We need an unmanned six-wheeled ground vehicle for rescue services and demining contractors. They want to send supplies over broken ground and bring a casualty back without risking a driver. We'd build 60 a year ourselves, and small depots with ordinary tools will repair them. Parts and labour should stay under about €45,000 each.

It carries 400 kg on a flat bed that takes a 2.1 x 0.6 m stretcher, and the bed can't be higher than 1 m or two people won't get the stretcher up. For the trailers, everything including aerials has to stay within 3.0 m long, 2.0 m wide and 2.0 m high, and I'd like 700 kg empty. Loaded, it needs 300 mm clear under the hull, and each wheel should still be able to rise 100 mm. It has to turn on the spot, do 8 km/h on the flat and 15 km on a charge, climb a 20 degree earth bank with the load on, and stay parked on 30 degrees. The depots stock 26 x 9-12 quad tyres, so use those. Their chargers suit a 51.2 V battery. Plan on 9 kW of continuous drive power.

It lives outdoors in rain, mud and dust, so IP54. The operator has to see ahead over the load, day and night. If the radio link drops, the drive must be cut within a second, and a stop button on the vehicle must do the same. One fault mustn't defeat either. When the battery is dead we still have to tow it, so each tow point should take 6.7 kN.

## Design

**1. What each wheel has to deliver**

Six drives may push the vehicle past 700 kg, so I size for 1,200 kg laden, or 11.8 kN. Soil resistance is taken as a tenth of the weight.

- 20° bank: 11.8 × (sin 20° + 0.1 cos 20°) = 5.14 kN. If four wheels carry nearly all of it, that is 5.14 × 0.33 / 4, or about 425 N m each.
- Parked on 30°, again on four wheels: 11.8 × 0.5 × 0.33 / 4 = 490 N m.
- Turning on the spot, with friction 0.7 under the outer axles: 2/3 × 11.8 × 0.7 × 0.78 = 4.3 kN m, or about 300 N m a wheel.

**2. Steer by skidding**

A tyre steered 20° would sweep 330 × sin 20° = 113 mm inward, and only 25 mm lies between tyre and arm. Steering joints would need a wider vehicle and a second corner design. Skidding lets all six corners share every piece, which serves the cost aim and the depots' spares. The price is the 300 N m above.

**3. Keep the motors out of the wheels**

Reducer, motor and brake are 350 mm long together, and hull and tyre are 179 mm apart. So the drives lie inside the hull on the arms' pivot axes, dry, with no cable running out to a swinging arm. Two of them end to end leave 84 mm between the brakes in a 970 mm wide tub.

A chain in the arm would need a tensioner and adjustment. I use three spur gears of module 4, with 30, 31 and 30 teeth. The single idler keeps wheel and pinion turning the same way at 1:1, so gear torque does not swing the arm.

| Item | Gives | Asked |
|---|---|---|
| Motor, 4.8 / 13.7 N m × 40 × 0.9 | 173 / 493 N m | 425 N m, short-time |
| Reducer, rated / peak / in a stop | 300 / 540 / 900 N m | 425 N m, short-time; 600 N m in a stop |
| Brake, 15 N m × 40 | 600 N m | 490 N m |
| Pinion bearing, static | 44 kN | 600 / 0.06 = 10 kN |
| Idler bearing, static | 55 kN | two meshes, 20 kN |

At 600 N m the teeth see 10,000 / (26 × 4) = 96 MPa, or about 250 MPa with the form factor. The 30 mm drive shaft, counted only as the 22 mm core between its keyways, sees 287 MPa in shear. Both call for 42CrMo4; the teeth are induction hardened.

**4. Steep arms, short droop**

The trailing arms are 244 mm long and stand 55° below level. That puts the pivots at 530 mm and the 168 mm reducer plates 21 mm above the floor. At 30° the pivots would drop to 452 mm and the plates would hang through the floor.

The arms swing from 4.5° down to 37° up, which moves the wheel 135 mm. A tyre at full bump then clears the next one at full droop by 25 mm. One bought coil-over of 33 N/mm a corner stands outside the hull, where a depot can change it.

**5. The tub is the chassis**

A tube frame with a sealed box inside would carry the load twice. Instead 3 mm S235 sheet forms the tub. At full bump 5.8 kN acts 290 mm outside the hull wall, a moment of 1.7 kN m. An angular bracket round each pivot takes most of it, and 4 mm cross frames stand in line with both bracket walls.

Three aluminium hatches form most of the bed and open over the drives and batteries. If all 400 kg stood on one hatch, each of its two 30 × 40 × 2 ribs would see 1,962 × 642 / 8 / 2,748 = 57 MPa.

A central camera mast would stand where the stretcher goes. Two leaning hoops of 32 mm tube cross over the bed and carry a day and thermal camera, radio and aerials.

**6. Battery low, air through the nose**

Sixteen lithium iron phosphate cells of 202 Ah give 51.2 V and 10.3 kWh. They sit in two cases on low floor rails between the rows of drives. Rolling takes 1.18 kN, or 0.33 kWh/km. With 90% of the charge and 70% efficiency that is about 20 km, or 18 km at 8 km/h with 0.27 kW for brakes and electronics.

For 9 kW the motors draw 210 A, or 10.8 kW, and the reducers pass on 90% of the 9 kW. So 10.8 − 8.1 = 2.7 kW must leave the tub as heat. Two filter fans should pass about 250 m³/h, which warms by up to 32 K, less what the walls shed. The air leaves through washable mats and under the brow.

**7. Stopping, parking and towing**

A safety controller with its own stop radio has two relays. One opens the main contactor, the other the controllers' torque-off inputs. The brake supply passes both, so either relay closes the spring-applied brakes. Two buttons at the tail act on both relays.

For towing, a lever on the rear panel opens all six brakes through cables. It has no catch, so letting go brakes the vehicle.

**8. How it is made at 60 a year**

- **Hull:** laser cut, folded and welded. The volume and the cost aim rule out press tools.
- **Beams and hoops:** sawn or bent stock tube.
- **Pivot brackets and arm back plates:** welded first, then machined. A mandrel keeps the brackets' seats in line while they are welded to the hull.
- **Housings and hub carriers:** turned 6061. The gear case is milled from plate with its three main bores cut in one set-up, which holds the gear centres without a casting pattern.
- **Gears:** turned, hobbed and hardened; pinion and wheel gear are broached before hobbing.
- **Battery cases and electrical boxes:** folded 5052.
- **Bought:** wheels, coil-overs, motors, reducers, controllers, bearings, seals, cells, switchgear, cameras and fans.

Main cables are 70 mm² along the tub's lower corners. The lamp and camera leads to the nose run in clips under the deck.

**9. Assembly and service**

1. Weld and coat the hull. Fit bumper, filters, fans and lamps.
2. Build arms, pivot housings and drives on the bench.
3. Bolt each housing on from outside and slide the arm in. Set its inner bearing from inside.
4. Lower the reducer plate and drive through the hatch, then fit the coil-over and controller.
5. Fit equipment tray, control box and rear panel, and lay the harness.
6. Lower the batteries in with the isolator open, and plug in the link between them last.
7. Close the hatches, bolt on walls and arch, and mount the wheels.

A drive comes out through its hatch with the arm left in place.

**10. Check against the brief**

- **Payload 400 kg:** the drives hold it by calculation, and at rest so do the hatch ribs, 57 MPa against about 65 MPa for 6063-T6 beside a weld. At full bump the springs carry 5.8 / 1.7 = 3.4 times their resting load. The 195 MPa that follow are too much for one hatch, and even spread over all three the load gives 65 MPa, with nothing to spare: the ribs need a heavier section. The whole load path is to be tested.
- **Stretcher:** met. The deck is about 2.6 m long, and 0.77 m wide at its narrowest, between the front caps.
- **Bed height:** met, 881 mm over the screw heads.
- **Envelope:** met, 2,700 × 1,760 × 1,808 mm over guard, tyres and aerial.
- **700 kg empty:** missed. The estimate is about 800 kg; geared arms are heavier than plain ones. Question to the buyer: can the trailers and depots live with 800 kg, or must I take 100 kg out of arms and tub, at a higher price?
- **Clearance under the hull:** met when standing, about 360 mm laden under the hanging tow shackles. With all wheels at full bump the belly itself drops to about 298 mm. The arm ends beside the wheels are lower, at 246 mm.
- **Wheel rise:** met, about 115 mm left when laden.
- **Turning on the spot:** met for short spells, 300 of 490 N m.
- **Speed:** met, 75 rpm gives 9.3 km/h.
- **15 km:** about 18 km by calculation; to be tested.
- **20° climb:** met in torque, 425 of 493 N m; how long the motors can bear it is to be worked out. Rated torque alone climbs only 9°.
- **Parking on 30°:** met, 600 against 490 N m.
- **Tyres, 51.2 V:** met.
- **9 kW continuous:** not shown. The motors are rated 6 × 1.5 kW, but their derating in air up to 32 K warmer must be calculated; the tub's cooling is to be tested.
- **IP54:** to be tested.
- **View over the load:** met for loads up to 0.3 m high. Over these the arch camera sees the ground from about 7 m ahead of the nose. Higher loads push that further out and leave the nearer view to the front camera.
- **Stops:** the receiver acts after 0.5 s without its radio. Response and single faults are to be tested. It doesn't watch the driving radio; how losing that alone cuts the drive within a second, despite one fault, has yet to be designed.
- **Towing:** 6.7 kN on a 12 mm pin in a 10 mm lug is 56 MPa; the lug's welds and the front plate are to be tested.
- **€45,000:** not costed; parts and labour must be added up before release. Six equal corners, tool-free sheet work and bought drives and wheels serve it.
- **Depot repair:** wheels, coil-overs and drives unbolt. The arms' pressed gears and bearings need a press. Question to the buyer: do the depots have one, or will they swap whole arms?

A weak spot still open is the short droop. Traction pulls the arms down, and above about 310 N m a wheel laden they rest on their rebound rubbers. Steep climbs will ride hard. More droop needs axles set further apart; the buyer must say whether a casualty can ride like this.

The model that follows is still the 800 kg vehicle, with nothing lightened. I hold back its release until the buyer has answered on the weight.

design.py (build123d, millimetres) builds the pieces and their assembly, and ends with product, the parts list, where each made piece names the folder of its shop programs. Its other words: bodies: what moves as one, the first standing still; joins: how the copies of a body hold; joints: a tree, each at 0 in the pose drawn; stops: copies that meet at the end of a range; loops: pins that close a linkage; couples: gears, screws, belts and cables; rolls: how it runs on the floor; springs: their two ends; cables: drawn only; order: each copy with the way it comes from, and how far; show: about six seconds of the product at work; along: threaded on before the wire is fixed; carries: the load of its use; yearly: how many are made in a year; spec: the ratings, loads, sizes and flows of such a product; drives: what moves each axis; tools: tool points with their payload. Part 1 of 5:

FILE: design.py
"""Six-wheeled, skid-steered unmanned carrier: a welded steel tub on six sprung trailing arms, each with its own drive.

z is up, +x is the vehicle's left, -y is forward, and the middle axle lies at y = 0.
"""

import math
from functools import cache

from build123d import *


def sin(a):
    return math.sin(math.radians(a))


def cos(a):
    return math.cos(math.radians(a))


def tan(a):
    return math.tan(math.radians(a))


def circle_of(count, d, start=0):
    return [(d / 2 * cos(start + 360 * k / count), d / 2 * sin(start + 360 * k / count)) for k in range(count)]


def corners_of(dx, dy, x=0, y=0):
    return [(x + i * dx / 2, y + j * dy / 2) for i in (-1, 1) for j in (-1, 1)]


# ---------------------------------------------------------------- Axles and arms
SIDES = (1, -1)
AXLE_PITCH = 780
AXLES = (-AXLE_PITCH, 0, AXLE_PITCH)
TYRE_R, TYRE_X = 330, 772  # 26 x 9-12
MODULE, PINION_TEETH, IDLER_TEETH, WHEEL_TEETH = 4, 30, 31, 30  # 1:1, so that the wheel's torque goes to the hull and none of it swings the arm
GEAR_WIDTH, BACKLASH, REDUCER_RATIO = 26, 0.2, 40
IDLER_AT = MODULE * (PINION_TEETH + IDLER_TEETH) / 2
ARM = IDLER_AT + MODULE * (IDLER_TEETH + WHEEL_TEETH) / 2
ARM_ANGLE = 55  # below level, as the empty vehicle stands
DROOP, BUMP = 4.5, 37  # 135 mm of wheel travel; a tyre at full bump keeps 25 mm from the next one at full droop
PIVOTS = [y - ARM * cos(ARM_ANGLE) for y in AXLES]
PIVOT_Z = TYRE_R + ARM * sin(ARM_ANGLE)

# ---------------------------------------------------------------- Tub
PLATE, SKIN = 3, 2
HULL_HALF, BELLY, DECK_TOP = 485, 422, 872
HULL_IN, FLOOR_TOP, DECK_UNDER = HULL_HALF - PLATE, BELLY + PLATE, DECK_TOP - SKIN
RAKE, KEEL_FRONT = 18, -1143
KEEL_REAR = 1168
FLOOR_SEAM, END_TOP = KEEL_FRONT + 60, DECK_UNDER - PLATE * sin(RAKE)  # front plate and rear wall reach the deck
FRONT = Plane((0, KEEL_FRONT, BELLY), x_dir=(1, 0, 0), z_dir=(0, -cos(RAKE), -sin(RAKE)))
REAR = Plane((0, KEEL_REAR, BELLY), x_dir=(-1, 0, 0), z_dir=(0, cos(RAKE), -sin(RAKE)))


def front_y(z):
    return KEEL_FRONT - (z - BELLY) * tan(RAKE)


def rear_y(z):
    return KEEL_REAR + (z - BELLY) * tan(RAKE)


BROW_HALF, BROW_LOW, BROW_BACK, DECK_FRONT = 520, 752, -1240, -1285
BROW = [(DECK_FRONT, DECK_TOP), (-1319, DECK_TOP), (-1341, 823), (-1299, BROW_LOW), (front_y(BROW_LOW + SKIN), BROW_LOW)]
RAIL, RAIL_WALL, RAIL_R = 40, 2, 4
RIM_HALF, RAIL_FRONT, RAIL_REAR = 670, -1088, 1190
RAIL_X, RAIL_Z, RAIL_IN, DECK_HALF = RIM_HALF - RAIL / 2, DECK_UNDER - RAIL / 2, RIM_HALF - RAIL, RIM_HALF - RAIL_R
BEAMS = [y + AXLE_PITCH / 2 for y in AXLES]
OUTRIGGERS, NOSE_BEAM, BEAM_VENT, RAIL_SLEEVE = (-1060, 0), -1170, 510, 14
BAND_LOW, BAND_TIP, BAND_LEAN = 826, -1339, 0.08
BAND_FOOT = [Vector(BROW_HALF, BAND_TIP, BAND_LOW), Vector(RIM_HALF - SKIN, RAIL_FRONT, BAND_LOW)]
BAND_TOP = [Vector(BROW_HALF, BAND_TIP + BAND_LEAN * (RAIL_FRONT - BAND_TIP), DECK_UNDER),
            Vector(RIM_HALF - SKIN - BAND_LEAN * (RIM_HALF - SKIN - BROW_HALF), RAIL_FRONT, DECK_UNDER)]
FRONT_BAND = [*BAND_FOOT, *BAND_TOP[::-1]]
TAIL = [(DECK_HALF, RAIL_REAR), (HULL_HALF, rear_y(DECK_UNDER))]
REAR_BAND = [Vector(*TAIL[0], DECK_UNDER - RAIL), Vector(*TAIL[1], DECK_UNDER - RAIL), Vector(*TAIL[1], DECK_TOP), Vector(*TAIL[0], DECK_TOP)]
FLOOR_RAIL_X, FLOOR_RAIL_W, FLOOR_RAIL_H, FLOOR_RAIL_Y = 200, 56, 24, (-1030, 1120)
SHELF = FLOOR_TOP + FLOOR_RAIL_H
BOX_HALF, BOX_FLAT, BOX_PLATE, BOX_STOCK = 98, 52, 10, 12  # the angular bracket round each pivot; its plate is faced after welding
FRAME_T, FRAME_TOP, FRAME_SILL, FRAME_POST, LIMBERS = 4, 810, 500, 405, (-360, 0, 360)
FRAMES = [y + s * (BOX_HALF - FRAME_T / 2) for y in PIVOTS for s in (-1, 1)]  # in line with both walls of each bracket
DUCT_H, DUCT_X, DUCT_Z, LEAD_SLOT = 50, (430, 458), (437, 461), (110, 36)  # cable ways in the frames
DRAINS, DRAIN_BOSS = (-1000, 1125), 10
TOW_X, TOW_EYE, TOW_LUG = 283, (-1160, 432), 10
CLIP_Z, CLIP_Y, LOOM_X, LOOM_Z = 790, (-1076, -919, -310, -153, 304, 582), 472, 820  # the screws of the cable clips
SIDE_SCREWS = [(-1210, CLIP_Z), (-1181, 741), (-1031, 741), (-1068, 650), (-1093, 556), (-1195, 650),  # fixing points for equipment, plugged by their screws
               (-618, 650), (-108, 797)]
FRONT_SCREWS = [(462, 212), (462, 236), (200, 330)]  # the same in the front plate
RAIL_SCREWS = (-909, -193, 208)
LASHINGS = [(555, y) for y in sorted([*OUTRIGGERS, *BEAMS])]  # each over a tube

# Hatches in the bed
HATCH_OPENING, HATCH_LAP, HATCH_T, HATCH_GAP, FOAM = (860, 680), 30, 3, 2, 3
HATCH_SCREWS = [(s * 445, y) for s in SIDES for y in (-240, 0, 240)] + [(x, s * 355) for s in SIDES for x in (-400, -135, 135, 400)]
HATCH_RIB, HATCH_RIB_X, HATCH_RIB_END, GASKET_STOP = (30, 40), 145, HATCH_OPENING[1] / 2 - 4, 12
HANGER, HANGER_PAD = (42, 66, 39), (26, 26, 3)  # each end of a rib lies on a rubber pad in a hanger
HANGER_Z = DECK_TOP + HATCH_GAP - HATCH_RIB[1] + 0.5 - HANGER_PAD[2] - SKIN  # the screws squeeze the pad by 0.5
HANDLE, HANDLE_DISH, HANDLE_SPOTS = (132, 100, 1.5), (100, 68, 14), [(s * 300, 0) for s in SIDES]
HANDLE_HOLES = corners_of(HANDLE[0] - 14, HANDLE[1] - 14)

# Fittings in the front plate and the rear panel, in the coordinates of those plates
LAMP_V, WHITE_LAMP_X, INFRARED_LAMP_X, FRONT_CAMERA = 299, 366, 447, (-95, 232)
PANEL_V, PANEL_OPENING, PANEL_LAP = 290, (400, 130), 25
PANEL_SCREWS = [(x, s * 78) for s in SIDES for x in (-210, -70, 70, 210)]
ISOLATOR_AT, CHARGE_AT, REAR_CAMERA_AT, RELEASE_AT = (-150, 0), (-60, 0), (30, -28), (172, 0)
GUARD_V = 415  # the rear guard stands 20 mm behind every fitting

# Cooling: two fans in the rear wall blow filtered air along the drives, and out under the brow
FAN_SPOTS, FAN_OPENING, FAN_FLANGE, FAN_HOLES = [(s * 352, 270) for s in SIDES], 177, (212, 3), corners_of(194, 194)
FAN_DEPTH, FAN_HOOD = 70, 38
# The air leaves through 610 cm2 of windows in the front plate, behind the brow, and 330 cm2 of notches in the brow's underside
VENT, VENT_PITCH, VENT_SPOTS = (96, 80), 112, [(s * 240, 404) for s in SIDES]
VENT_WINDOWS, VENT_STUDS = [((k - 1.5) * VENT_PITCH, 0) for k in range(4)], [(s * VENT_PITCH, 0) for s in SIDES]
OUTLET_FILTER, FILTER_GRID, FILTER_NIP, STUD_LENGTH = (456, 100, 10), 1.5, 1, 25
OUTLET, OUTLET_PITCH, OUTLET_FRONT = 110, 120, -1289

# Brake release: a lever on the rear panel draws a yoke, and with it a cable to the hand release of each brake.
# It has no catch: let go, it springs back and the brakes close
RELEASE_BOX, RELEASE_WALL, RELEASE_R, RELEASE_LENGTH = 50, 3, 6, 56
RELEASE_WIRES = [(x, s * 20) for s in SIDES for x in (12, 0, -12)]  # left brakes above right ones; front, middle, rear
YOKE_T, YOKE_PLAY, YOKE_AT, RELEASE_Z = 10, 0.4, -46, {1: 806, -1: 792}
RELEASE_STROKE, RELEASE_ARM, RELEASE_REACH, RELEASE_BAR, RELEASE_EYE = 18, 26, 144, (20, 8), (26, 12)  # 6.5:1, about 130 N in the hand
RELEASE_SWING = math.degrees(math.asin(RELEASE_STROKE / RELEASE_ARM))
ROD_HEAD, ROD_D, ROD_TAIL, ROD_END, ROD_SEAL, SEAL_BORE, ROD_PLAY = 20, 10, 8, -72, 2, 9.2, 0.2
PIN_D, PIN_LENGTH, PIN_Z, FORK_WIDTH, FORK_DEPTH = 8, 20, 36, RELEASE_BAR[1] + 0.6, 24
RETURN_SPRING, FERRULE = (1.6, 20, 3.5), (5, 7, 10)  # wire, coil and turns; nose, body and length
ADJUSTER, ADJUSTER_OUT = (20, 8, 10), 9  # M6 shank, head and its length; it is set within 4 mm in and 7 mm out

# ---------------------------------------------------------------- Bumper
TUBE, TUBE_WALL, TUBE_BEND = 32, 2, 64
BUMPER_FOOT, BUMPER_TOP, BUMPER_OFF, BUMPER_TILT = (445, 56), (225, 322), 105, 12
BUMPER_PLATE, BUMPER_BOLTS, STAY, STAY_AT = 8, 62, 25, 0.76
BUMPER_KNEE = (BUMPER_FOOT[0], BUMPER_FOOT[1] + (BUMPER_OFF - BUMPER_PLATE / 2) * tan(BUMPER_TILT))
STAY_XY = tuple(a + (b - a) * STAY_AT for a, b in zip(BUMPER_KNEE, BUMPER_TOP))

# ---------------------------------------------------------------- Side walls and caps
WALL_TOP, WALL_TUBE, WALL_X, WALL_FOOT_T = 1043, 30, 651, 3
WALL_BASE, WALL_HEAD = (-1088, -72), (-1026, -182)
WALL_LOW, WALL_FOOT, WALL_BOLT, FOOT_LIP = DECK_TOP + WALL_FOOT_T, 116, 37, 22
WALL_FEET = (-1028, -58)
WALL_RAIL_Y = (WALL_HEAD[0] + 2, WALL_HEAD[1] - 16)
WALL_RAIL_SCREWS = [(k - 2.5) * 150 for k in range(6)]
POST_HEIGHT, POST_SCREWS = WALL_TOP - WALL_TUBE - WALL_LOW, (25, 90)
POST_LEANS = (20, -42)
POST_FEET = [y - WALL_BOLT for y in WALL_FEET]  # each over a bolt
CAP_TOE, CAP_CORNER = Vector(385, -1288, DECK_TOP + 1), Vector(558, -1283, DECK_TOP)
CAP_HEEL, CAP_PEAK = Vector(662, -1092, DECK_TOP), Vector(565, -1204, WALL_TOP)
CAP_BACK = CAP_PEAK + (CAP_HEEL - CAP_CORNER) * 0.9
CAP_FLANGE, CAP_LIP, CAP_SCREWS = 40, 26, (0.18, 0.44, 0.7)
CAP_SLOPE = CAP_PEAK - CAP_TOE
CAP_ACROSS = (Vector(0, 1, 0) - CAP_SLOPE.normalized() * CAP_SLOPE.normalized().Y).normalized()
CAP_EDGE = Plane(CAP_TOE + CAP_ACROSS * (CAP_FLANGE / 2 + 3), x_dir=CAP_SLOPE, z_dir=CAP_SLOPE.cross(CAP_ACROSS))
CAP_SPOTS = [(CAP_SLOPE.length * f, 0) for f in CAP_SCREWS]
TONGUE_SCREW, TONGUE_HALF = (WALL_X, WALL_RAIL_Y[0] + 16), 9  # ties the cap to the wall
STOP_BOX_Y, STOP_BOX, STOP_BOX_IN, STOP_GUSSET = 1051, (112, 173), 582, 60
STOP_X, STOP_LID_X, STOP_LID_SCREWS, STOP_LEAD = 622, 563, 80, (604, 1010)

# ---------------------------------------------------------------- Arch
ARCH_X, ARCH_Y, ARCH_GAP, ARCH_LEAN, ARCH_FOOT_T = 650, 500, 225, 33, 5
ARCH_BASE, ARCH_KNEE, ARCH_TOP, ARCH_TOP_X = DECK_TOP + ARCH_FOOT_T, 1470, 1640, 470
ARCH_LEG, ARCH_LEG_HOLE, ARCH_LEG_DRAIN, BOW_HOLE_X = 610, 70, 12, 200
ARCH_FOOT_Y, GUSSET_END, GUSSET_TOP, KNEE_TIE = (420, 1135), 957, 1140, (1415, 1455)
ARCH_RAIL_BOLTS = [(RAIL_X, y) for y in (463, 691, 1011)]
ARCH_PAD_Y, ARCH_BOLTS = (440, 855), [(605, y) for y in (465, 620, 830)]
ARCH_LEAD = (605, ARCH_Y + ARCH_LEG_HOLE * sin(ARCH_LEAN))
HOOP = Plane((0, ARCH_Y, ARCH_BASE), x_dir=(1, 0, 0), z_dir=(0, -cos(ARCH_LEAN), sin(ARCH_LEAN)))


def hoop_y(z):
    return ARCH_Y + (z - ARCH_BASE) * tan(ARCH_LEAN)


def hoop_v(z):
    return (z - ARCH_BASE) / cos(ARCH_LEAN)


ROOF_Z, ROOF_HALF, ROOF_Y = ARCH_TOP + TUBE / 2, 430, (hoop_y(ARCH_TOP) - 10, hoop_y(ARCH_TOP) + ARCH_GAP + 10)
ROOF_TOP = ROOF_Z + SKIN
POD, POD_Y = (270, 100, 56), 1040
POD_SCREWS = corners_of(POD[0] + 28, 60, 0, POD_Y)
POD_LEADS = [(-112, POD_Y + 20), (-112, POD_Y - 18)]
ARCH_CAMERA_AT, RECEIVER_AT, WHIP_AT = (0, 1115), (-346, 1035), (-335, 1100)
SHOULDER = [Vector(ARCH_X, hoop_y(ARCH_KNEE), ARCH_KNEE), Vector(ARCH_TOP_X, hoop_y(ARCH_TOP), ARCH_TOP)]
SHOULDER_UP = Vector(0, 1, 0).cross(SHOULDER[1] - SHOULDER[0]).normalized()
SHOULDER_PLANE = Plane(SHOULDER[0] + SHOULDER_UP * TUBE / 2, x_dir=(0, 1, 0), z_dir=SHOULDER_UP)
GLAND_Z = 838  # behind the side rail
RADIO_LEAD, AERIAL_LEAD = (6, -1.8), (2.8, 3.4)  # diameter, and place in the gland that they share

# ---------------------------------------------------------------- One corner, by stations outward from the middle plane
TAPER_32010, TAPER_30207, TAPER_30208 = (50, 80, 20, 15.5), (35, 72, 18.25, 15), (40, 80, 19.75, 16)  # bore, outside, width, cup
CUP_FIT, RING_FIT = 0.06, 0.03  # how much smaller the seats of taper cups and of the other bearings are
INNER_CONE_SEAT, OUTER_CONE_SEAT = TAPER_30207[0] + 0.01, TAPER_30208[0] + 0.02  # k6 and m6: the hub's cones turn under their load
PIVOT_CONE_SEAT = TAPER_32010[0] - 0.04  # f7: the pivot's cones slide
BOX_FACE, HOUSING_FLANGE, HOUSING_END, HOUSING_PILOT = 555, 12, 412, 110
HOUSING_D, HOUSING_BOLTS, HOUSING_SCREWS = 178, circle_of(8, 158, 22.5), circle_of(8, 136)  # two staggered rings, M10 and M6
PLATE_SCREWS, REDUCER_SCREWS = circle_of(12, 95, 15), circle_of(4, 150)
HOUSING_RING = BOX_FACE - BOX_PLATE / 2
PIVOT_OUTER, PIVOT_INNER = 537, 437  # the shoulders of the two cups
REDUCER_FACE, REDUCER_LENGTH, MOTOR_LENGTH, BRAKE_LENGTH, MOTOR_FRAME = 392, 135, 165, 50, 130
MOTOR_FACE = REDUCER_FACE - REDUCER_LENGTH
MOTOR_SCREWS = circle_of(4, 145, 45)
SHAFT_END, KEYED, SHAFT_COLLAR, CENTRE_HOLE = 347, 30, (34, 5), (4, 3.5)  # the shaft floats 1 mm in the reducer
KEY, KEY_AT, KEY_FLOOR, KEY_ROOF, KEY_TURNS = (8, 7, 40), 372, 11, 18.3, (0, 180)  # DIN 6885 A on 30, two in the reducer
BACK, BACK_STOCK, BACK_T = 579, 12, 11.5  # faced after welding
TUBE_FLANGE = (100, 9)  # spreads the arm's moment over the back plate
CASE_IN, CASE_FLOOR, CASE_OUT = BACK + BACK_T, 623, 639
CASE_R, CASE_WALL, CASE_EDGE = 84, 16, 0.5
CASE_SEAT, CASE_SEAT_D, CASE_WASHER, CASE_SCREW = 8, 13, (12, 1.6), 50
WALL_R = CASE_R - CASE_WALL / 2
HUB_END_SCREWS = [(ARM + WALL_R * cos(a), WALL_R * sin(a)) for a in range(-90, 91, 36)]
CASE_SCREWS = HUB_END_SCREWS + [(ARM - x, y) for x, y in HUB_END_SCREWS] + [(ARM / 2 + x, s * WALL_R) for s in SIDES for x in (-60, 0, 60)]
CASE_DOWELS = [(-WALL_R, 0), (ARM + WALL_R, 0)]
GEAR_IN = 594
GEAR_OUT = GEAR_IN + GEAR_WIDTH
# The brake's 600 N m put 10 kN on the pinion's bearing, a 22205 E with a static rating of 44 kN that follows the shaft's bend,
# and 20 kN on the idler's, an NUP 2305 E of 55 kN
PINION_BEARING, IDLER_BEARING = (25, 52, 18), (25, 62, 24)
PINION_SEAT, BEARING_BOSS, BEARING_RELIEF = CASE_FLOOR - 6, 72, 44  # the boss reaches into a recess of the pinion
IDLER_SEAT, IDLER_LIP, AXLE_COLLAR = GEAR_OUT - 2, 54, 34
CARRIER_PILOT, CARRIER_FLANGE, CARRIER_END, CARRIER_SCREWS = 90, 10, 745, circle_of(8, 120, 22.5)
HUB_INNER, HUB_OUTER = 627, 733  # the back faces of the two cones
HUB_HEX, HEX_PILOT, HEX_FIT, HUB_WEB = 30, 29.8, 0.04, 607  # each shaft's hexagon is that much tight in its gear
HUB_WASHER, TAB_T, TAB_SLOT = (25.2, 44, 4), 1.25, (6, 12)  # the slot's width, and the radius of its round floor's centre
HUB_NUT = HUB_WEB - HUB_WASHER[2] - TAB_T
HUB_FLANGE, WHEEL_FACE, WHEEL_PILOT, STUDS = 750, 762, 70, circle_of(6, 120)
HUB_FLANGE_D = 2 * WALL_R - 10  # a driver passes it to the case's screws
RIM_SEAT, RIM_LIP, RIM_HALF_WIDTH, RIM_DISC, RIM_SCREWS = 152.5, 166, 100, 16, circle_of(16, 314)  # 12 x 7 inches
TREAD_PITCHES = 12

# Coil-over of 33 N/mm, barely preloaded: the wheel sags 10 mm empty (1.0 kN) and 20 mm laden (1.7 kN), and takes 5.8 kN at full bump.
# Traction pulls the arm down on a lever of 210 mm; it reaches the rebound rubber at 175 N m a wheel empty and at 310 N m laden
EYE_ON_ARM, PAD, PAD_T, PAD_BORE = (ARM, -30), 44, 22, 6  # behind the hub; the pad holds the spring clear of the back plate
EYE_BEHIND, EYE_Z, EYE_WIDTH, LUG_T, LUG_R = 25, 785, 30, 5, 19
CLEVIS, EYE_D, SLEEVE_D = EYE_WIDTH + 0.4, 30, 18  # each eye's bush rocks on a sleeve that is clamped in the clevis
PIVOT_SCREW, PIVOT_THREAD, PIVOT_WASHER = (12, 40), (10, 16), (10.5, 20, 2)  # ISO 7379: shoulder and thread
DAMPER_X, CHEEK_DEPTH, CHEEK = BACK - PAD_T - CLEVIS / 2, PAD_T + CLEVIS, (78, 40)
SPRING_SEAT, SPRING_D, SPRING_WIRE, SPRING_COILS, SPRING_PRELOAD = 48, 58, 10.5, 19, 1.5
DAMPER_BODY, DAMPER_D, DAMPER_GUIDE, REBOUND_RUBBER, PISTON, SPRING_COLLAR = 415, 44, 20, 16, 15, 190


def lower_eye(lift=0):
    a = lift - ARM_ANGLE
    return Vector(0, PIVOTS[1] + EYE_ON_ARM[0] * cos(a) - EYE_ON_ARM[1] * sin(a), PIVOT_Z + EYE_ON_ARM[0] * sin(a) + EYE_ON_ARM[1] * cos(a))


UPPER_EYE = Vector(0, BEAMS[1] + EYE_BEHIND, EYE_Z)
DAMPER_OPEN, DAMPER, DAMPER_SHUT = ((UPPER_EYE - lower_eye(a)).length for a in (-DROOP, 0, BUMP))

# ---------------------------------------------------------------- Electrics
SPREADER, SPREADER_BEHIND, SPREADER_Z = (260, 150, 10), 270, 735
SPREADER_SCREWS, CONTROLLER_SCREWS = corners_of(230, 100) + [(-53, 60), (-13, 60)], corners_of(175, 114)
CONTROLLER, CONTROLLER_BASE = (160, 130, 60), 4
# Foam, squeezed by a third to about 25 kPa, centres each cell in a bay of its own: a cell may be 0.5 thicker, and swell by 1, and its poles stay put
CELL, CELL_GAP, CELLS, TERMINAL_Y, TERMINAL_H = (54, 174, 200), 4, 8, 61.5, 7
CELL_PITCH, SPACER_T, LINER, TUB_T = CELL[0] + CELL_GAP, 2 * FOAM, 1, 3
CELL_X = [(k - (CELLS - 1) / 2) * CELL_PITCH for k in range(CELLS)]
PACK_Y = [y + 260 for y in PIVOTS[:2]]
PACK_HALF, PACK_IN, PACK_H, PACK_TOP_FLANGE, PACK_FOOT = CELLS * CELL_PITCH / 2 + TUB_T, 88.5, 256, 112, 134
CELL_Z, PACK_EAR = TUB_T + LINER, 40
PACK_FEET, PACK_LID_SCREWS = corners_of(2 * FLOOR_RAIL_X, 246), [(x, s * 102) for s in SIDES for x in (-190, 0, 190)]
PACK_POST_Y, PACK_POST_Z, PACK_POST_IN, PACK_BAR = 20, 232, PACK_HALF - 12.5, (10, 50)
BUS_Z, BUS_T, BUS_W, BUS_END, BUS_SLOT, BUS_BOW = CELL_Z + CELL[2] + TERMINAL_H, 3, 25, 12, 2, (13, 40)  # slots of 2 each way; half the bow's span, and its slope
BAR_HALF, BAR_THREAD = PACK_HALF - 12, 15
BAR_Y, BAR_SCREWS, CELL_VENT = CELL[1] / 2 - PACK_BAR[0] / 2 - 0.5, (-160, 0, 160), (30, 10)  # the bars bear on the cells' shoulders
MONITOR, MONITOR_Y, MONITOR_SOCKETS = (140, 56, 16), 47, [(-30, 0), (0, 0), (30, 0)]
TRAY_HALF, TRAY_Y, TRAY_TOP = 390, (772, 1112), SHELF + PLATE
TRAY_SCREWS = [(s * FLOOR_RAIL_X, y) for s in SIDES for y in (795, 1092)]
EAR, EAR_T = 7, 3
ON_TRAY = {  # centre, turn, then length, width and height
    "Distribution block": ((0, 842), 90, (80, 260, 50)),
    "Converter 12 V": ((-45, 945), 0, (74, 74, 32)),
    "Converter 24 V": ((-45, 1045), 0, (74, 74, 32)),
    "Contactor": ((95, 1000), 0, (66, 66, 70)),
    "Feed fuse": ((75, 925), 0, (50, 24, 24)),
    "Stop receiver": ((78, 1072), 0, (100, 66, 40)),
    "Charge relay": ((195, 1045), 0, (60, 44, 50)),
    "Main fuse": ((275, 965), 90, (130, 44, 40)),
    "Shunt": ((350, 1000), 90, (130, 44, 40)),
}
BILGE_AT, BILGE, BILGE_FRAME = (-281, FLOOR_TOP + 20), (50, 36, 30), FRAMES[4]  # in x and z, just clear of the floor
CONTROL_AT, CONTROL, MOUNT_H = (-255, 990), (274, 194, 46), 20
CONTROL_MOUNTS, CONTROL_LID_SCREWS = corners_of(230, 150), [(x, s * 108) for s in SIDES for x in (-110, 0, 110)]
CONTROL_Z = TRAY_TOP + MOUNT_H
BOARD, BOARD_AT, BOARD_HOLES, STANDOFF = (190, 80, 1.6), (-33, -50), corners_of(180, 70) + [(0, 35), (-50, -24), (50, -24)], 25
# All of the harness meets the board in one sealed, keyed plug on top of the lid
HEADER_AT, HEADER, HEADER_FLANGE, HEADER_SCREWS, HEADER_KEY = (0, -24), (58, 26, 18), (84, 36, 8), [(s * 36, 0) for s in SIDES], (15, 3)
HEADER_POLES, POLE_PITCH, POLE_HOLE = (12, 11, 12), 4, 1.7
POLE_SPOTS = [(POLE_PITCH * (k - (count - 1) / 2), POLE_PITCH * (n - 1)) for n, count in enumerate(HEADER_POLES) for k in range(count)]
HEADER_HIGH, HEADER_LATCH, PLUG, PLUG_PITCH = CONTROL[2] - STANDOFF - BOARD[2], (8, 0.6, 10), (70, 30, 22), (11, 12)
PLUG_ROWS = [["bilge", "infrared right", "white right", "white left", "infrared left", "monitors"],
             ["drives right", "computer", None, "drives left", "stops", "supply"]]
PLUG_LEADS = {name: ((k - 2.5) * PLUG_PITCH[0], (n - 0.5) * PLUG_PITCH[1]) for n, row in enumerate(PLUG_ROWS) for k, name in enumerate(row) if name}
INERTIAL_PLUG = (76, 16)
COMPUTER_AT, COMPUTER, PORT_PITCH = (-17, 42), (120, 80, 40), 22  # on the lid, with room for M12 plugs
PORTS = ["front camera", "radio", "rear camera", "arch camera", "24 V"]
PORT_X = {name: (k - (len(PORTS) - 1) / 2) * PORT_PITCH for k, name in enumerate(PORTS)}
INERTIAL_AT, INERTIAL = (100, -20), (44, 44, 20)
RADIO = (130, 64, 34)

CLEAR = {3: 3.4, 5: 5.5, 6: 6.6, 8: 9, 10: 11, 12: 12.2}
CLINCH_HOLE, RIVET_HOLE, GROMMET_HOLE, BUSH_CLEAR = {3: 4.2, 5: 6.4, 6: 8.7}, 7, 14, 17


def ears_of(size, at=(0, 0), turn=0):
    return [(at[0] + s * (size[0] / 2 + EAR) * cos(turn), at[1] + s * (size[0] / 2 + EAR) * sin(turn)) for s in SIDES]


def moved_by(spots, x, y):
    return [(a + x, b + y) for a, b in spots]


def both_sides(spots):
    return [(s * x, y) for s in SIDES for x, y in spots]


# ================================================================ Sketches and features that many pieces share
ON_BASE = (Align.CENTER, Align.CENTER, Align.MIN)
UNDER_TOP = (Align.CENTER, Align.CENTER, Align.MAX)


def outline(corners):
    """A polygon; a corner with a third number is rounded to that radius."""
    with BuildSketch() as sketch:
        Polygon(*[c[:2] for c in corners], align=None)
        for x, y, radius in [c for c in corners if len(c) == 3]:
            fillet(sketch.vertices().sort_by_distance((x, y, 0))[0], radius)
    return sketch.sketch


def inset(line, by):
    """The line that runs to the left of this one."""
    points = [Vector(*p) for p in line]
    lefts = [Vector(0, 0, 1).cross(b - a).normalized() for a, b in zip(points, points[1:])]
    pairs = zip([lefts[0], *lefts], [*lefts, lefts[-1]])
    return [tuple(p + (m + n) * (by / (1 + m.dot(n))))[:2] for p, (m, n) in zip(points, pairs)]


def strip(line, t):
    """The section of a folded sheet that lies to the left of the line; the inside radius is one thickness."""
    one, other = list(line), inset(line, t)
    for k in range(1, len(line) - 1):
        a, b, c = (Vector(*p) for p in line[k - 1:k + 2])
        left = (b - a).cross(c - b).Z > 0
        one[k], other[k] = (*one[k], 2 * t if left else t), (*other[k], t if left else 2 * t)
    return outline(one + other[::-1])


def plane_of(corners):
    a, b, c = (Vector(p) for p in corners[:3])
    return Plane(a, x_dir=b - a, z_dir=(b - a).cross(c - b))


def laid_flat(corners):
    return [tuple(plane_of(corners).to_local_coords(Vector(p)))[:2] for p in corners]


def fold(web, flanges, t):
    """Sheet folded from flat facets. Corners run anticlockwise, seen on the face that the metal lies behind.
    A flange is (number of the facet that it hangs on, corners); its first two corners lie on the fold."""
    facets = [[Vector(p) for p in corners] for corners in [web] + [f for _, f in flanges]]
    planes, folds = [plane_of(f) for f in facets], []

    def set_back(corners, start, inward):
        depth, kept = [(p - start).dot(inward) for p in corners], []
        for p, q, dp, dq in zip(corners, corners[1:] + corners[:1], depth, depth[1:] + depth[:1]):
            kept += [p] * (dp >= 0) + ([p + (q - p) * (dp / (dp - dq))] if dp * dq < 0 else [])
        return kept

    for child, (parent, _) in enumerate(flanges, 1):
        start, along = planes[child].origin, planes[child].x_dir
        into_parent, into_child = along.cross(planes[parent].z_dir), planes[child].y_dir
        angle, convex = planes[parent].z_dir.get_angle(planes[child].z_dir), into_child.dot(planes[parent].z_dir) < 0
        radius = 2 * t if convex else t
        tangents = [(k, start + way * radius * tan(angle / 2), way) for k, way in ((parent, into_parent), (child, into_child))]
        for k, point, way in tangents:
            facets[k] = set_back(facets[k], point, way)
        folds.append((tangents, along, angle, radius, convex))
    for plane, corners in zip(planes, facets):
        extrude(plane * outline([tuple(plane.to_local_coords(p))[:2] for p in corners]), -t, dir=plane.z_dir)
    for tangents, along, angle, radius, convex in folds:
        spans = [[(p - point).dot(along) for p in facets[k] if abs((p - point).dot(way)) < 1e-6] for k, point, way in tangents]
        low, high = max(map(min, spans)), min(map(max, spans))
        point, up = tangents[0][1], planes[tangents[0][0]].z_dir
        edge = Plane(point, x_dir=along, z_dir=along.cross(-up)) * outline([(low, 0), (high, 0), (high, t), (low, t)])
        revolve(edge, Axis(point - up * radius, -along) if convex else Axis(point + up * radius, along), angle)


def holes(d, spots, on=Plane.XY, depth=None):
    with Locations(*[on * Pos(*p) for p in spots]):
        if depth:
            Cylinder(d / 2, depth, align=UNDER_TOP, mode=Mode.SUBTRACT)
        else:
            Hole(d / 2)


def bosses(d, height, spots, on=Plane.XY):
    with Locations(*[on * Pos(*p) for p in spots]):
        Cylinder(d / 2, height, align=ON_BASE)


def steps(datum, *corners):
    """The half section of a round piece from (diameter, station) or (diameter, station, chamfer), as (radius, z)."""
    points, section = [Vector(c[0] / 2, c[1] - datum) for c in corners], []
    for k, (p, c) in enumerate(zip(points, corners)):
        beside = (points[k - 1], points[(k + 1) % len(points)])
        section += [p + (q - p).normalized() * c[2] for q in beside] if len(c) == 3 else [p]
    return [(p.X, p.Y) for p in section]


def turned(section):
    revolve(Plane.XZ * outline(section), Axis.Z)


def box_tube(w, h, wall=RAIL_WALL, r=RAIL_R):
    with BuildSketch() as sketch:
        RectangleRounded(w, h, r)
        RectangleRounded(w - 2 * wall, h - 2 * wall, r - wall, mode=Mode.SUBTRACT)
    return sketch.sketch


def round_tube(d, wall=TUBE_WALL):
    with BuildSketch() as sketch:
        Circle(d / 2)
        Circle(d / 2 - wall, mode=Mode.SUBTRACT)
    return sketch.sketch


def hexagon(across):
    return outline(circle_of(6, across / cos(30)))


def slab(x0, x1, y0, y1, r=3):
    return outline([(x0, y0, r), (x1, y0, r), (x1, y1, r), (x0, y1, r)])


def centred(w, h, r=3):
    return slab(-w / 2, w / 2, -h / 2, h / 2, r)


def across(sketch, half):
    """A section drawn in y and z, run across the vehicle."""
    extrude(Plane.YZ * sketch, half, both=True)


# ================================================================ Tub
BROW_INSIDE = inset(BROW, SKIN)


@cache
def make_hull_side():
    nose = [(*p, SKIN) for p in BROW_INSIDE[1:4]] + [BROW_INSIDE[4]]
    with BuildPart() as part:
        extrude(outline([*nose, (KEEL_FRONT, BELLY, 2 * PLATE), (KEEL_REAR, BELLY, 2 * PLATE), (rear_y(DECK_UNDER), DECK_UNDER)]), PLATE)
        for y in BEAMS:
            extrude(Pos(y, DECK_UNDER) * centred(RAIL + 0.4, 2 * RAIL, RAIL_R - 1), PLATE, mode=Mode.SUBTRACT)
        holes(HOUSING_PILOT + 1, [(y, PIVOT_Z) for y in PIVOTS])
        holes(CLEAR[6], [p for y in PIVOTS for p in moved_by(SPREADER_SCREWS, y + SPREADER_BEHIND, SPREADER_Z)])
        holes(CLEAR[6], [(y, CLIP_Z) for y in CLIP_Y])
        holes(CLINCH_HOLE[6], SIDE_SCREWS)
        holes(16.3, [(ARCH_LEAD[1], GLAND_Z), (STOP_LEAD[1], GLAND_Z)])  # M16 glands
    return part.part


FAN_SCREWS = [p for at in FAN_SPOTS for p in moved_by(FAN_HOLES, *at)]


@cache
def make_floor():
    """Floor and rear wall in one sheet."""
    with BuildPart() as part:
        across(strip([(FLOOR_SEAM, BELLY), (KEEL_REAR, BELLY), (rear_y(END_TOP), END_TOP)], PLATE), HULL_IN)
        extrude(REAR * Pos(0, PANEL_V) * centred(*PANEL_OPENING, 10), -PLATE, mode=Mode.SUBTRACT)
        for at in FAN_SPOTS:
            extrude(REAR * Pos(*at) * centred(FAN_OPENING, FAN_OPENING, 10), -PLATE, mode=Mode.SUBTRACT)
        holes(CLINCH_HOLE[6], moved_by(PANEL_SCREWS, 0, PANEL_V) + FAN_SCREWS, REAR, PLATE)
        holes(18, [(0, y) for y in DRAINS], Plane.XY.offset(FLOOR_TOP), PLATE)
    return part.part


BUMPER_SEATS = both_sides([BUMPER_FOOT, STAY_XY])
BUMPER_SCREWS = [(x, v + s * BUMPER_BOLTS / 2) for x, v in BUMPER_SEATS for s in SIDES]
LAMPS = both_sides([(WHITE_LAMP_X, LAMP_V), (INFRARED_LAMP_X, LAMP_V)])
FILTER_STUDS = [p for at in VENT_SPOTS for p in moved_by(VENT_STUDS, *at)]


def vent_windows(on, depth):
    with BuildSketch(on, mode=Mode.PRIVATE) as windows:
        with Locations(*VENT_WINDOWS):
            RectangleRounded(*VENT, 6)
    extrude(windows.sketch, depth, mode=Mode.SUBTRACT)


@cache
def make_front_plate():
    with BuildPart() as part:
        across(strip([(front_y(END_TOP), END_TOP), (KEEL_FRONT, BELLY), (FLOOR_SEAM, BELLY)], PLATE), HULL_IN)
        holes(20.3, [*LAMPS, FRONT_CAMERA], FRONT, PLATE)
        holes(CLEAR[8], BUMPER_SCREWS, FRONT, PLATE)
        holes(CLINCH_HOLE[6], both_sides(FRONT_SCREWS), FRONT, PLATE)
        for at in VENT_SPOTS:
            vent_windows(FRONT.shift_origin(FRONT.from_local_coords(at)), -PLATE)
        holes(5, FILTER_STUDS, FRONT, PLATE)
    return part.part


@cache
def make_brow():
    with BuildPart() as part:
        across(strip(BROW, SKIN), BROW_HALF)
        with BuildSketch(Plane.XY.offset(BROW_LOW)):
            with Locations((0, OUTLET_FRONT)), GridLocations(OUTLET_PITCH, 0, 8, 1):
                RectangleRounded(OUTLET, OUTLET, 5, align=(Align.CENTER, Align.MIN))  # the cooling air's outlet
        extrude(amount=SKIN, mode=Mode.SUBTRACT)
    return part.part


@cache
def make_outlet_filter():
    """A washable mat of coarse open-cell foam behind the vent windows, against spray and dust."""
    with BuildPart() as part:
        extrude(centred(*OUTLET_FILTER[:2]), OUTLET_FILTER[2])
        holes(8, VENT_STUDS)
    return part.part


@cache
def make_filter_grid():
    """Holds a mat with two wing nuts, which are reached through the front hatch."""
    with BuildPart() as part:
        extrude(centred(*OUTLET_FILTER[:2]), FILTER_GRID)
        vent_windows(Plane.XY, FILTER_GRID)
        holes(CLEAR[5], VENT_STUDS)
    return part.part


@cache
def make_brow_end():
    with BuildPart() as part:
        extrude(outline([(BROW_BACK, DECK_UNDER), *[(*p, SKIN) for p in BROW_INSIDE[1:4]], (BROW_BACK, BROW_LOW + SKIN)]), SKIN)
    return part.part


@cache
def make_front_band():
    with BuildPart() as part:
        extrude(outline(laid_flat(FRONT_BAND)), SKIN)
    return part.part


@cache
def make_rear_band():
    with BuildPart() as part:
        extrude(outline(laid_flat(REAR_BAND)), SKIN)
    return part.part


WALL_BOLT_SPOTS = [(RAIL_X, y) for y in POST_FEET] + [(RAIL_X, y + WALL_BOLT) for y in WALL_FEET]
RAIL_BOLTS = WALL_BOLT_SPOTS + ARCH_RAIL_BOLTS
STOP_LID_SPOTS = [(STOP_LID_X, STOP_BOX_Y + s * STOP_LID_SCREWS / 2) for s in SIDES]


@cache
def make_deck():
    half = [(BROW_HALF + 0.5, DECK_FRONT), (BROW_HALF + 0.5, BAND_TOP[0].Y + 1), (BAND_TOP[1].X, RAIL_FRONT), (DECK_HALF, RAIL_FRONT), *TAIL]
    with BuildPart() as part:
        extrude(outline(half + [(-x, y) for x, y in half[::-1]]), SKIN)
        for y in AXLES:
            extrude(Pos(0, y) * centred(*HATCH_OPENING, 20), SKIN, mode=Mode.SUBTRACT)
        holes(CLINCH_HOLE[6], [p for y in AXLES for p in moved_by(HATCH_SCREWS, 0, y)] + both_sides(STOP_LID_SPOTS))
        holes(CLEAR[10], both_sides(ARCH_BOLTS))
        holes(CLEAR[8], both_sides(RAIL_BOLTS))
        holes(BUSH_CLEAR, both_sides([ARCH_LEAD, STOP_LEAD]))
    return part.part


@cache
def make_side_rail():
    with BuildPart() as part:
        extrude(Plane.XZ.offset(-RAIL_REAR) * box_tube(RAIL, RAIL), RAIL_REAR - RAIL_FRONT)
        holes(RAIL_SLEEVE, [(0, y) for _, y in RAIL_BOLTS])
        holes(RIVET_HOLE, [(y, 0) for y in RAIL_SCREWS], Plane.YZ)
    return part.part


SLEEVE_SECTION = steps(0, (CLEAR[8], 0), (RAIL_SLEEVE - 0.1, 0, 0.5), (RAIL_SLEEVE - 0.1, RAIL), (CLEAR[8], RAIL))


@cache
def make_rail_sleeve():
    """Keeps a bolt of wall or arch from crushing the rail."""
    with BuildPart() as part:
        turned(SLEEVE_SECTION)
    return part.part


@cache
def make_rail_cap():
    with BuildPart() as part:
        extrude(centred(RAIL - 2 * RAIL_WALL - 0.2, RAIL - 2 * RAIL_WALL - 0.2, RAIL_R - RAIL_WALL), SKIN)
    return part.part


@cache
def make_cross_beam():
    with BuildPart() as part:
        across(box_tube(RAIL, RAIL), RAIL_IN)
        holes(5, [(s * BEAM_VENT, 0) for s in SIDES], Plane.XY.offset(-RAIL / 2 + RAIL_WALL), RAIL_WALL)  # vents
    return part.part


def vented_tube(half):
    with BuildPart() as part:
        across(box_tube(RAIL, RAIL), half)
        holes(5, [(0, 0)], Plane.XY.offset(-RAIL / 2 + RAIL_WALL), RAIL_WALL)
    return part.part


@cache
def make_outrigger():
    return vented_tube((RAIL_IN - HULL_HALF) / 2)


@cache
def make_nose_beam():
    """Carries the deck ahead of the front hatch."""
    return vented_tube(HULL_IN)


@cache
def make_rear_guard():
    """Meets a wall or a tree before the camera, the switches and the fans do."""
    return vented_tube(HULL_IN)


LEAD_X = HULL_IN - SPREADER[2] - CONTROLLER[2] / 2


@cache
def make_cross_frame():
    """A U that carries the pivots' moments from side to side."""
    notch = FLOOR_RAIL_W / 2 + 0.3
    half = [(FLOOR_RAIL_X - notch, FLOOR_TOP), (FLOOR_RAIL_X - notch, SHELF + 0.3), (FLOOR_RAIL_X + notch, SHELF + 0.3),
            (FLOOR_RAIL_X + notch, FLOOR_TOP), (FRAME_POST, FLOOR_TOP), (FRAME_POST, FLOOR_TOP + DUCT_H, 10), (HULL_IN, FLOOR_TOP + DUCT_H),
            (HULL_IN, FRAME_TOP), (FRAME_POST, FRAME_TOP, 10), (FRAME_POST, FRAME_SILL + 90, 30), (FRAME_POST - 90, FRAME_SILL, 30)]
    with BuildPart() as part:
        extrude(outline(half + [(-c[0], *c[1:]) for c in half[::-1]]), FRAME_T)
        with BuildSketch():
            with Locations(*both_sides([(LEAD_X, SPREADER_Z)])):
                SlotOverall(*LEAD_SLOT, rotation=90)  # motor leads
        extrude(amount=FRAME_T, mode=Mode.SUBTRACT)
        holes(24, [(x, FLOOR_TOP) for x in LIMBERS])  # water runs through to the drains
        holes(CLINCH_HOLE[5], ears_of(BILGE, BILGE_AT))
    return part.part


RAIL_NUTS = [y for pack in PACK_Y for x, y in moved_by(PACK_FEET, 0, pack) if x > 0] + [y for x, y in TRAY_SCREWS if x > 0]


@cache
def make_floor_rail():
    """A folded channel, open side down."""
    w = FLOOR_RAIL_W / 2
    with BuildPart() as part:
        section = strip([(w, 0), (w, FLOOR_RAIL_H), (-w, FLOOR_RAIL_H), (-w, 0)], SKIN)
        extrude(Plane.XZ.offset(-FLOOR_RAIL_Y[1]) * section, FLOOR_RAIL_Y[1] - FLOOR_RAIL_Y[0])
        holes(CLINCH_HOLE[6], [(0, y) for y in RAIL_NUTS])
    return part.part


BOX_LINE = [(BOX_HALF, -BOX_HALF), (BOX_HALF, BOX_FLAT), (BOX_FLAT, BOX_HALF), (-BOX_FLAT, BOX_HALF), (-BOX_HALF, BOX_FLAT), (-BOX_HALF, -BOX_HALF)]
BOX_DEPTH = BOX_FACE - BOX_PLATE - HULL_HALF


@cache
def make_pivot_box():
    with BuildPart() as part:
        extrude(strip(BOX_LINE, PLATE), BOX_DEPTH)
    return part.part


@cache
def make_pivot_sole():
    with BuildPart() as part:
        Box(2 * (BOX_HALF - PLATE), BOX_DEPTH, PLATE, align=ON_BASE)
    return part.part


@cache
def make_pivot_plate():
    with BuildPart() as part:
        extrude(outline([(*p, 2 * PLATE) for p in BOX_LINE[1:-1]] + [BOX_LINE[-1], BOX_LINE[0]]), BOX_PLATE)
        holes(HOUSING_PILOT, [(0, 0)])  # H7
        chamfer(part.edges().filter_by(GeomType.CIRCLE).filter_by(lambda e: e.radius > 50).sort_by(Axis.Z)[-1], 1)
        holes(10, HOUSING_BOLTS)
        holes(6, HOUSING_SCREWS)
    return part.part


@cache
def make_damper_lug():
    """A fork round the cross beam, welded to its bottom and up both its sides, which take the coil-over's moment in shear."""
    low, top = DECK_UNDER - RAIL - EYE_Z, DECK_UNDER - RAIL_R - EYE_Z
    ahead, behind = -EYE_BEHIND - RAIL / 2 - 0.2, -EYE_BEHIND + RAIL / 2 + 0.2
    with BuildPart() as part:
        extrude(outline([(ahead - 14, top), (ahead - 14, low - 8, 20), (-LUG_R, -LUG_R, LUG_R - 1), (LUG_R, -LUG_R, LUG_R - 1), (LUG_R, top),
                         (behind, top), (behind, low, RAIL_R - 1), (ahead, low, RAIL_R - 1), (ahead, top)]), LUG_T)
        holes(CLEAR[12], [(0, 0)])
    return part.part


@cache
def make_tow_lug():
    """Grips the keel: one edge lies on the front plate, one under the floor."""
    y, z = TOW_EYE
    with BuildPart() as part:
        extrude(outline([(front_y(z + 50), z + 50), (y - 24, z + 14, 10), (y - 24, z - 24, 20), (KEEL_FRONT + 50, z - 24, 4),
                         (KEEL_FRONT + 50, BELLY), (KEEL_FRONT, BELLY, 2 * PLATE)]), TOW_LUG)
        holes(14, [(y - 3, z - 2)])
    return part.part


@cache
def make_arch_pad():
    with BuildPart() as part:
        extrude(slab(STOP_BOX_IN, RAIL_IN, *ARCH_PAD_Y), BOX_PLATE)
        holes(10, ARCH_BOLTS)
        holes(BUSH_CLEAR, [ARCH_LEAD])
    return part.part


DRAIN_SECTION = steps(0, (16, 0, 1), (30, 0, 1), (30, DRAIN_BOSS), (16, DRAIN_BOSS))


@cache
def make_drain_boss():
    with BuildPart() as part:
        turned(DRAIN_SECTION)  # M16 x 1.5
    return part.part


# ================================================================ Hatches, rear panel and brake release
HANDLE_SCREWS = [p for at in HANDLE_SPOTS for p in moved_by(HANDLE_HOLES, *at)]


@cache
def make_hatch():
    with BuildPart() as part:
        extrude(centred(*(v + 2 * HATCH_LAP for v in HATCH_OPENING), 15), HATCH_T)
        for at in HANDLE_SPOTS:
            extrude(Pos(*at) * centred(HANDLE_DISH[0] + 1, HANDLE_DISH[1] + 1, 6), HATCH_T, mode=Mode.SUBTRACT)
        holes(CLEAR[6], HATCH_SCREWS)
        holes(CLINCH_HOLE[5], HANDLE_SCREWS)
    return part.part


@cache
def make_hatch_rib():
    with BuildPart() as part:
        across(box_tube(*HATCH_RIB), HATCH_RIB_END)
    return part.part


@cache
def make_rib_hanger():
    """A stirrup on the side of a beam, which takes the load off the end of a hatch's rib."""
    w, length, h = HANGER
    with BuildPart() as part:
        extrude(Plane.XZ * strip([(-w / 2, h), (-w / 2, 0), (w / 2, 0), (w / 2, h)], SKIN), length)
    return part.part


@cache
def make_hanger_pad():
    with BuildPart() as part:
        extrude(centred(*HANGER_PAD[:2]), HANGER_PAD[2])
    return part.part


@cache
def make_hatch_gasket():
    with BuildPart() as part:
        extrude(centred(*(v + 2 * HATCH_LAP for v in HATCH_OPENING), 15), FOAM)
        extrude(centred(*HATCH_OPENING, 20), FOAM, mode=Mode.SUBTRACT)
        holes(GASKET_STOP, HATCH_SCREWS)
    return part.part


@cache
def make_rear_panel():
    with BuildPart() as part:
        extrude(centred(*(v + 2 * PANEL_LAP for v in PANEL_OPENING), 8), SKIN)
        holes(CLEAR[6], PANEL_SCREWS)
        holes(40.3, [ISOLATOR_AT, CHARGE_AT])
        holes(20.3, [REAR_CAMERA_AT])
        holes(CLEAR[10], [RELEASE_AT])
    return part.part

@cache
def make_release_housing():
    """Its top is welded behind the panel, its bottom holds the cables' ferrules, and both guide the rod."""
    bottom = Plane.XY.offset(RELEASE_WALL - RELEASE_BOX / 2)
    with BuildPart() as part:
        extrude(Plane.XZ * box_tube(RELEASE_BOX, RELEASE_BOX, RELEASE_WALL, RELEASE_R), RELEASE_LENGTH / 2, both=True)
        holes(ROD_D + ROD_PLAY, [(0, 0)], Plane.XY.offset(RELEASE_BOX / 2), RELEASE_WALL)
        holes(ROD_TAIL + ROD_PLAY, [(0, 0)], bottom, RELEASE_WALL)
        holes(FERRULE[0], RELEASE_WIRES, bottom, RELEASE_WALL)
    return part.part


ROD_THREAD, ROD_TOP = (YOKE_AT - 2, YOKE_AT + YOKE_T + 4), PIN_Z + ROD_HEAD / 2
ROD_SECTION = steps(0, (0, ROD_END), (ROD_TAIL, ROD_END, 0.8), (ROD_TAIL, ROD_THREAD[0]), (ROD_D, ROD_THREAD[0] + 1), (ROD_D, ROD_SEAL),
                    (ROD_HEAD, ROD_SEAL, 0.5), (ROD_HEAD, ROD_TOP, 1), (0, ROD_TOP))


@cache
def make_release_rod():
    """Its fork holds the lever, and its head rests on a seal; z = 0 is the panel's face."""
    with BuildPart() as part:
        turned(ROD_SECTION)  # M10 in the yoke
        with BuildSketch(Plane.XZ):
            SlotCenterPoint((0, ROD_TOP), (0, PIN_Z - FORK_DEPTH), FORK_WIDTH)
        extrude(amount=ROD_HEAD, both=True, mode=Mode.SUBTRACT)
        holes(PIN_D + ROD_PLAY, [(0, PIN_Z)], Plane.YZ)
    return part.part


RELEASE_PINS = [(0, 0), (RELEASE_ARM, 0)]


@cache
def make_release_lever():
    """It turns on a pin in the rod's fork, and its short end bears on the two lugs; the eye takes a lanyard for towing."""
    with BuildPart() as part:
        with BuildSketch():
            with Locations(((RELEASE_ARM - RELEASE_REACH) / 2, 0)):
                SlotCenterToCenter(RELEASE_ARM + RELEASE_REACH, RELEASE_BAR[0])
            with Locations((-RELEASE_REACH, 0)):
                Circle(RELEASE_EYE[0] / 2)
        extrude(amount=RELEASE_BAR[1])
        holes(RELEASE_EYE[1], [(-RELEASE_REACH, 0)])
        holes(PIN_D, RELEASE_PINS)
    return part.part


@cache
def make_release_lug():
    """The lever's pin slides along its slot, whose inner end limits the stroke."""
    near, far = RELEASE_ARM * cos(RELEASE_SWING) - PIN_D / 2, RELEASE_ARM + PIN_D / 2 + 1
    with BuildPart() as part:
        extrude(outline([(near - 4, 0), (far + 14, 0), (far + 4, ROD_TOP, 5), (near - 4, ROD_TOP, 5)]), LUG_T)
        with BuildSketch():
            with Locations(((near + far) / 2, PIN_Z)):
                SlotOverall(far - near, PIN_D + 0.4)
        extrude(amount=LUG_T, mode=Mode.SUBTRACT)
    return part.part


@cache
def make_release_yoke():
    """The cables' nipples lie on its top."""
    with BuildPart() as part:
        extrude(centred(RELEASE_BOX - 2 * (RELEASE_WALL + YOKE_PLAY), RELEASE_LENGTH), YOKE_T)
        holes(10, [(0, 0)])
        holes(CLEAR[3], RELEASE_WIRES)
    return part.part


@cache
def make_panel_gasket():
    with BuildPart() as part:
        extrude(centred(*(v + 2 * PANEL_LAP for v in PANEL_OPENING), 8), FOAM)
        extrude(centred(*PANEL_OPENING, 10), FOAM, mode=Mode.SUBTRACT)
        holes(GASKET_STOP, PANEL_SCREWS)
    return part.part


# ================================================================ Bumper, drawn on the front plate
BUMPER_HALF = [(*BUMPER_FOOT, BUMPER_PLATE / 2), (*BUMPER_KNEE, BUMPER_OFF), (*BUMPER_TOP, BUMPER_OFF)]
BUMPER_PATH = BUMPER_HALF + [(-x, v, h) for x, v, h in BUMPER_HALF[::-1]]
STAY_TURN = math.degrees(math.atan2(BUMPER_TOP[1] - BUMPER_KNEE[1], BUMPER_TOP[0] - BUMPER_KNEE[0]))
STAY_LENGTH = BUMPER_OFF - BUMPER_PLATE - 10


def bent_tube(path):
    with BuildLine() as line:
        FilletPolyline(*path, radius=TUBE_BEND)
    sweep(Plane(path[0], z_dir=Vector(path[1]) - Vector(path[0])) * round_tube(TUBE), line.wire())


@cache
def make_bumper():
    with BuildPart() as part:
        bent_tube(BUMPER_PATH)
    return part.part


def bumper_flange(bore):
    with BuildPart() as part:
        extrude(centred(48, BUMPER_BOLTS + 26, 16), BUMPER_PLATE)
        holes(bore, [(0, 0)])
        holes(8, [(0, s * BUMPER_BOLTS / 2) for s in SIDES])
    return part.part


@cache
def make_bumper_foot():
    return bumper_flange(TUBE + 2)


@cache
def make_stay_foot():
    return bumper_flange(10)


@cache
def make_bumper_stay():
    """Its end is coped to the bumper's leg."""
    with BuildPart() as part:
        extrude(round_tube(STAY), STAY_LENGTH)
        with Locations((0, 0, BUMPER_OFF - BUMPER_PLATE)):
            Cylinder(TUBE / 2, 2 * STAY, rotation=(0, 90, 0), mode=Mode.SUBTRACT)
    return part.part


# ================================================================ Side walls, front caps, stop boxes
WALL_RAIL_MIDDLE = sum(WALL_RAIL_Y) / 2
WALL_SCREWS = ([(WALL_RAIL_MIDDLE + y, WALL_TOP - WALL_TUBE / 2) for y in WALL_RAIL_SCREWS]
               + [(y + h * tan(lean), WALL_LOW + h) for y, lean in zip(POST_FEET, POST_LEANS) for h in POST_SCREWS])


@cache
def make_wall_panel():
    with BuildPart() as part:
        extrude(outline([(WALL_BASE[0], WALL_LOW), (WALL_BASE[1], WALL_LOW), (WALL_HEAD[1], WALL_TOP, 50), (WALL_HEAD[0], WALL_TOP)]), SKIN)
        holes(CLEAR[5], WALL_SCREWS)
    return part.part


@cache
def make_wall_rail():
    with BuildPart() as part:
        across(box_tube(WALL_TUBE, WALL_TUBE), (WALL_RAIL_Y[1] - WALL_RAIL_Y[0]) / 2)
        holes(RIVET_HOLE, [(y, 0) for y in WALL_RAIL_SCREWS], Plane.XY.offset(WALL_TUBE / 2), RAIL_WALL)
        holes(CLEAR[5], [(TONGUE_SCREW[1] - WALL_RAIL_MIDDLE, 0)], Plane.XZ)
    return part.part


def wall_post(lean):
    """Along x, with both ends mitred; drilled right through, so that it serves either side."""
    length = POST_HEIGHT / cos(lean)
    with BuildPart() as part:
        extrude(Plane.YZ.offset(-WALL_TUBE) * box_tube(WALL_TUBE, WALL_TUBE), length + 2 * WALL_TUBE)
        split(bisect_by=Plane((0, 0, 0), z_dir=(cos(lean), sin(lean), 0)))
        split(bisect_by=Plane((length, 0, 0), z_dir=(-cos(lean), -sin(lean), 0)))
        holes(RIVET_HOLE, [(h / cos(lean), 0) for h in POST_SCREWS])
    return part.part


@cache
def make_front_post():
    return wall_post(POST_LEANS[0])


@cache
def make_rear_post():
    return wall_post(POST_LEANS[1])


@cache
def make_wall_foot():
    """An angle that hooks over the side rail."""
    out = RAIL / 2 + WALL_FOOT_T
    with BuildPart() as part:
        section = strip([(out, -FOOT_LIP), (out, WALL_FOOT_T), (-RAIL / 2, WALL_FOOT_T)], WALL_FOOT_T)
        extrude(Plane.XZ * section, WALL_FOOT / 2, both=True)
        holes(CLEAR[8], [(0, s * WALL_BOLT) for s in SIDES])
    return part.part


@cache
def make_left_cap():
    ridge = CAP_BACK - CAP_PEAK
    inward, down = Vector(0, 0, 1).cross(ridge).normalized() * CAP_FLANGE, Vector(0, 0, -CAP_LIP)
    top, edge = (CAP_PEAK + ridge * 0.14, CAP_BACK - ridge * 0.1), (CAP_TOE + CAP_SLOPE * 0.07, CAP_TOE + CAP_SLOPE * 0.8)
    sole = (CAP_HEEL - ridge * 0.1, CAP_CORNER + ridge * 0.14)
    with BuildPart() as part:
        fold([CAP_CORNER, CAP_HEEL, CAP_BACK, CAP_PEAK],
             [(0, [CAP_CORNER + (CAP_PEAK - CAP_CORNER) * 0.01, CAP_PEAK, CAP_TOE]),
              (0, [top[0], top[1], top[1] + inward, top[0] + inward]),
              (2, [top[0] + inward, top[1] + inward, top[1] + inward + down, top[0] + inward + down]),
              (1, [edge[0], edge[1], edge[1] + CAP_ACROSS * CAP_FLANGE, edge[0] + CAP_ACROSS * CAP_FLANGE]),
              (0, [sole[0], sole[1], sole[1] + inward * 0.6, sole[0] + inward * 0.6])], SKIN)
        holes(CLINCH_HOLE[5], CAP_SPOTS, CAP_EDGE, SKIN)
    return part.part


@cache
def make_right_cap():
    with BuildPart() as part:
        add(make_left_cap())
        mirror(about=Plane.YZ, mode=Mode.REPLACE)
    return part.part


@cache
def make_cap_tongue():
    """Welded under the cap's top, and screwed into the end of the wall's rail."""
    ahead = (CAP_PEAK - CAP_BACK).normalized()
    inward, (x, y), end = ahead.cross(Vector(0, 0, 1)), TONGUE_SCREW, WALL_RAIL_Y[0] - 3
    under_cap = [tuple(CAP_BACK + ahead * s + inward * w)[:2] for s, w in ((12, 30), (60, 30), (60, 5), (-12, 5))]
    with BuildPart() as part:
        extrude(outline([*under_cap, (x + TONGUE_HALF, y + 10, 5), (x - TONGUE_HALF, y + 10, 5), (x - TONGUE_HALF, end, 2)]), LUG_T)
        holes(5, [TONGUE_SCREW])
    return part.part
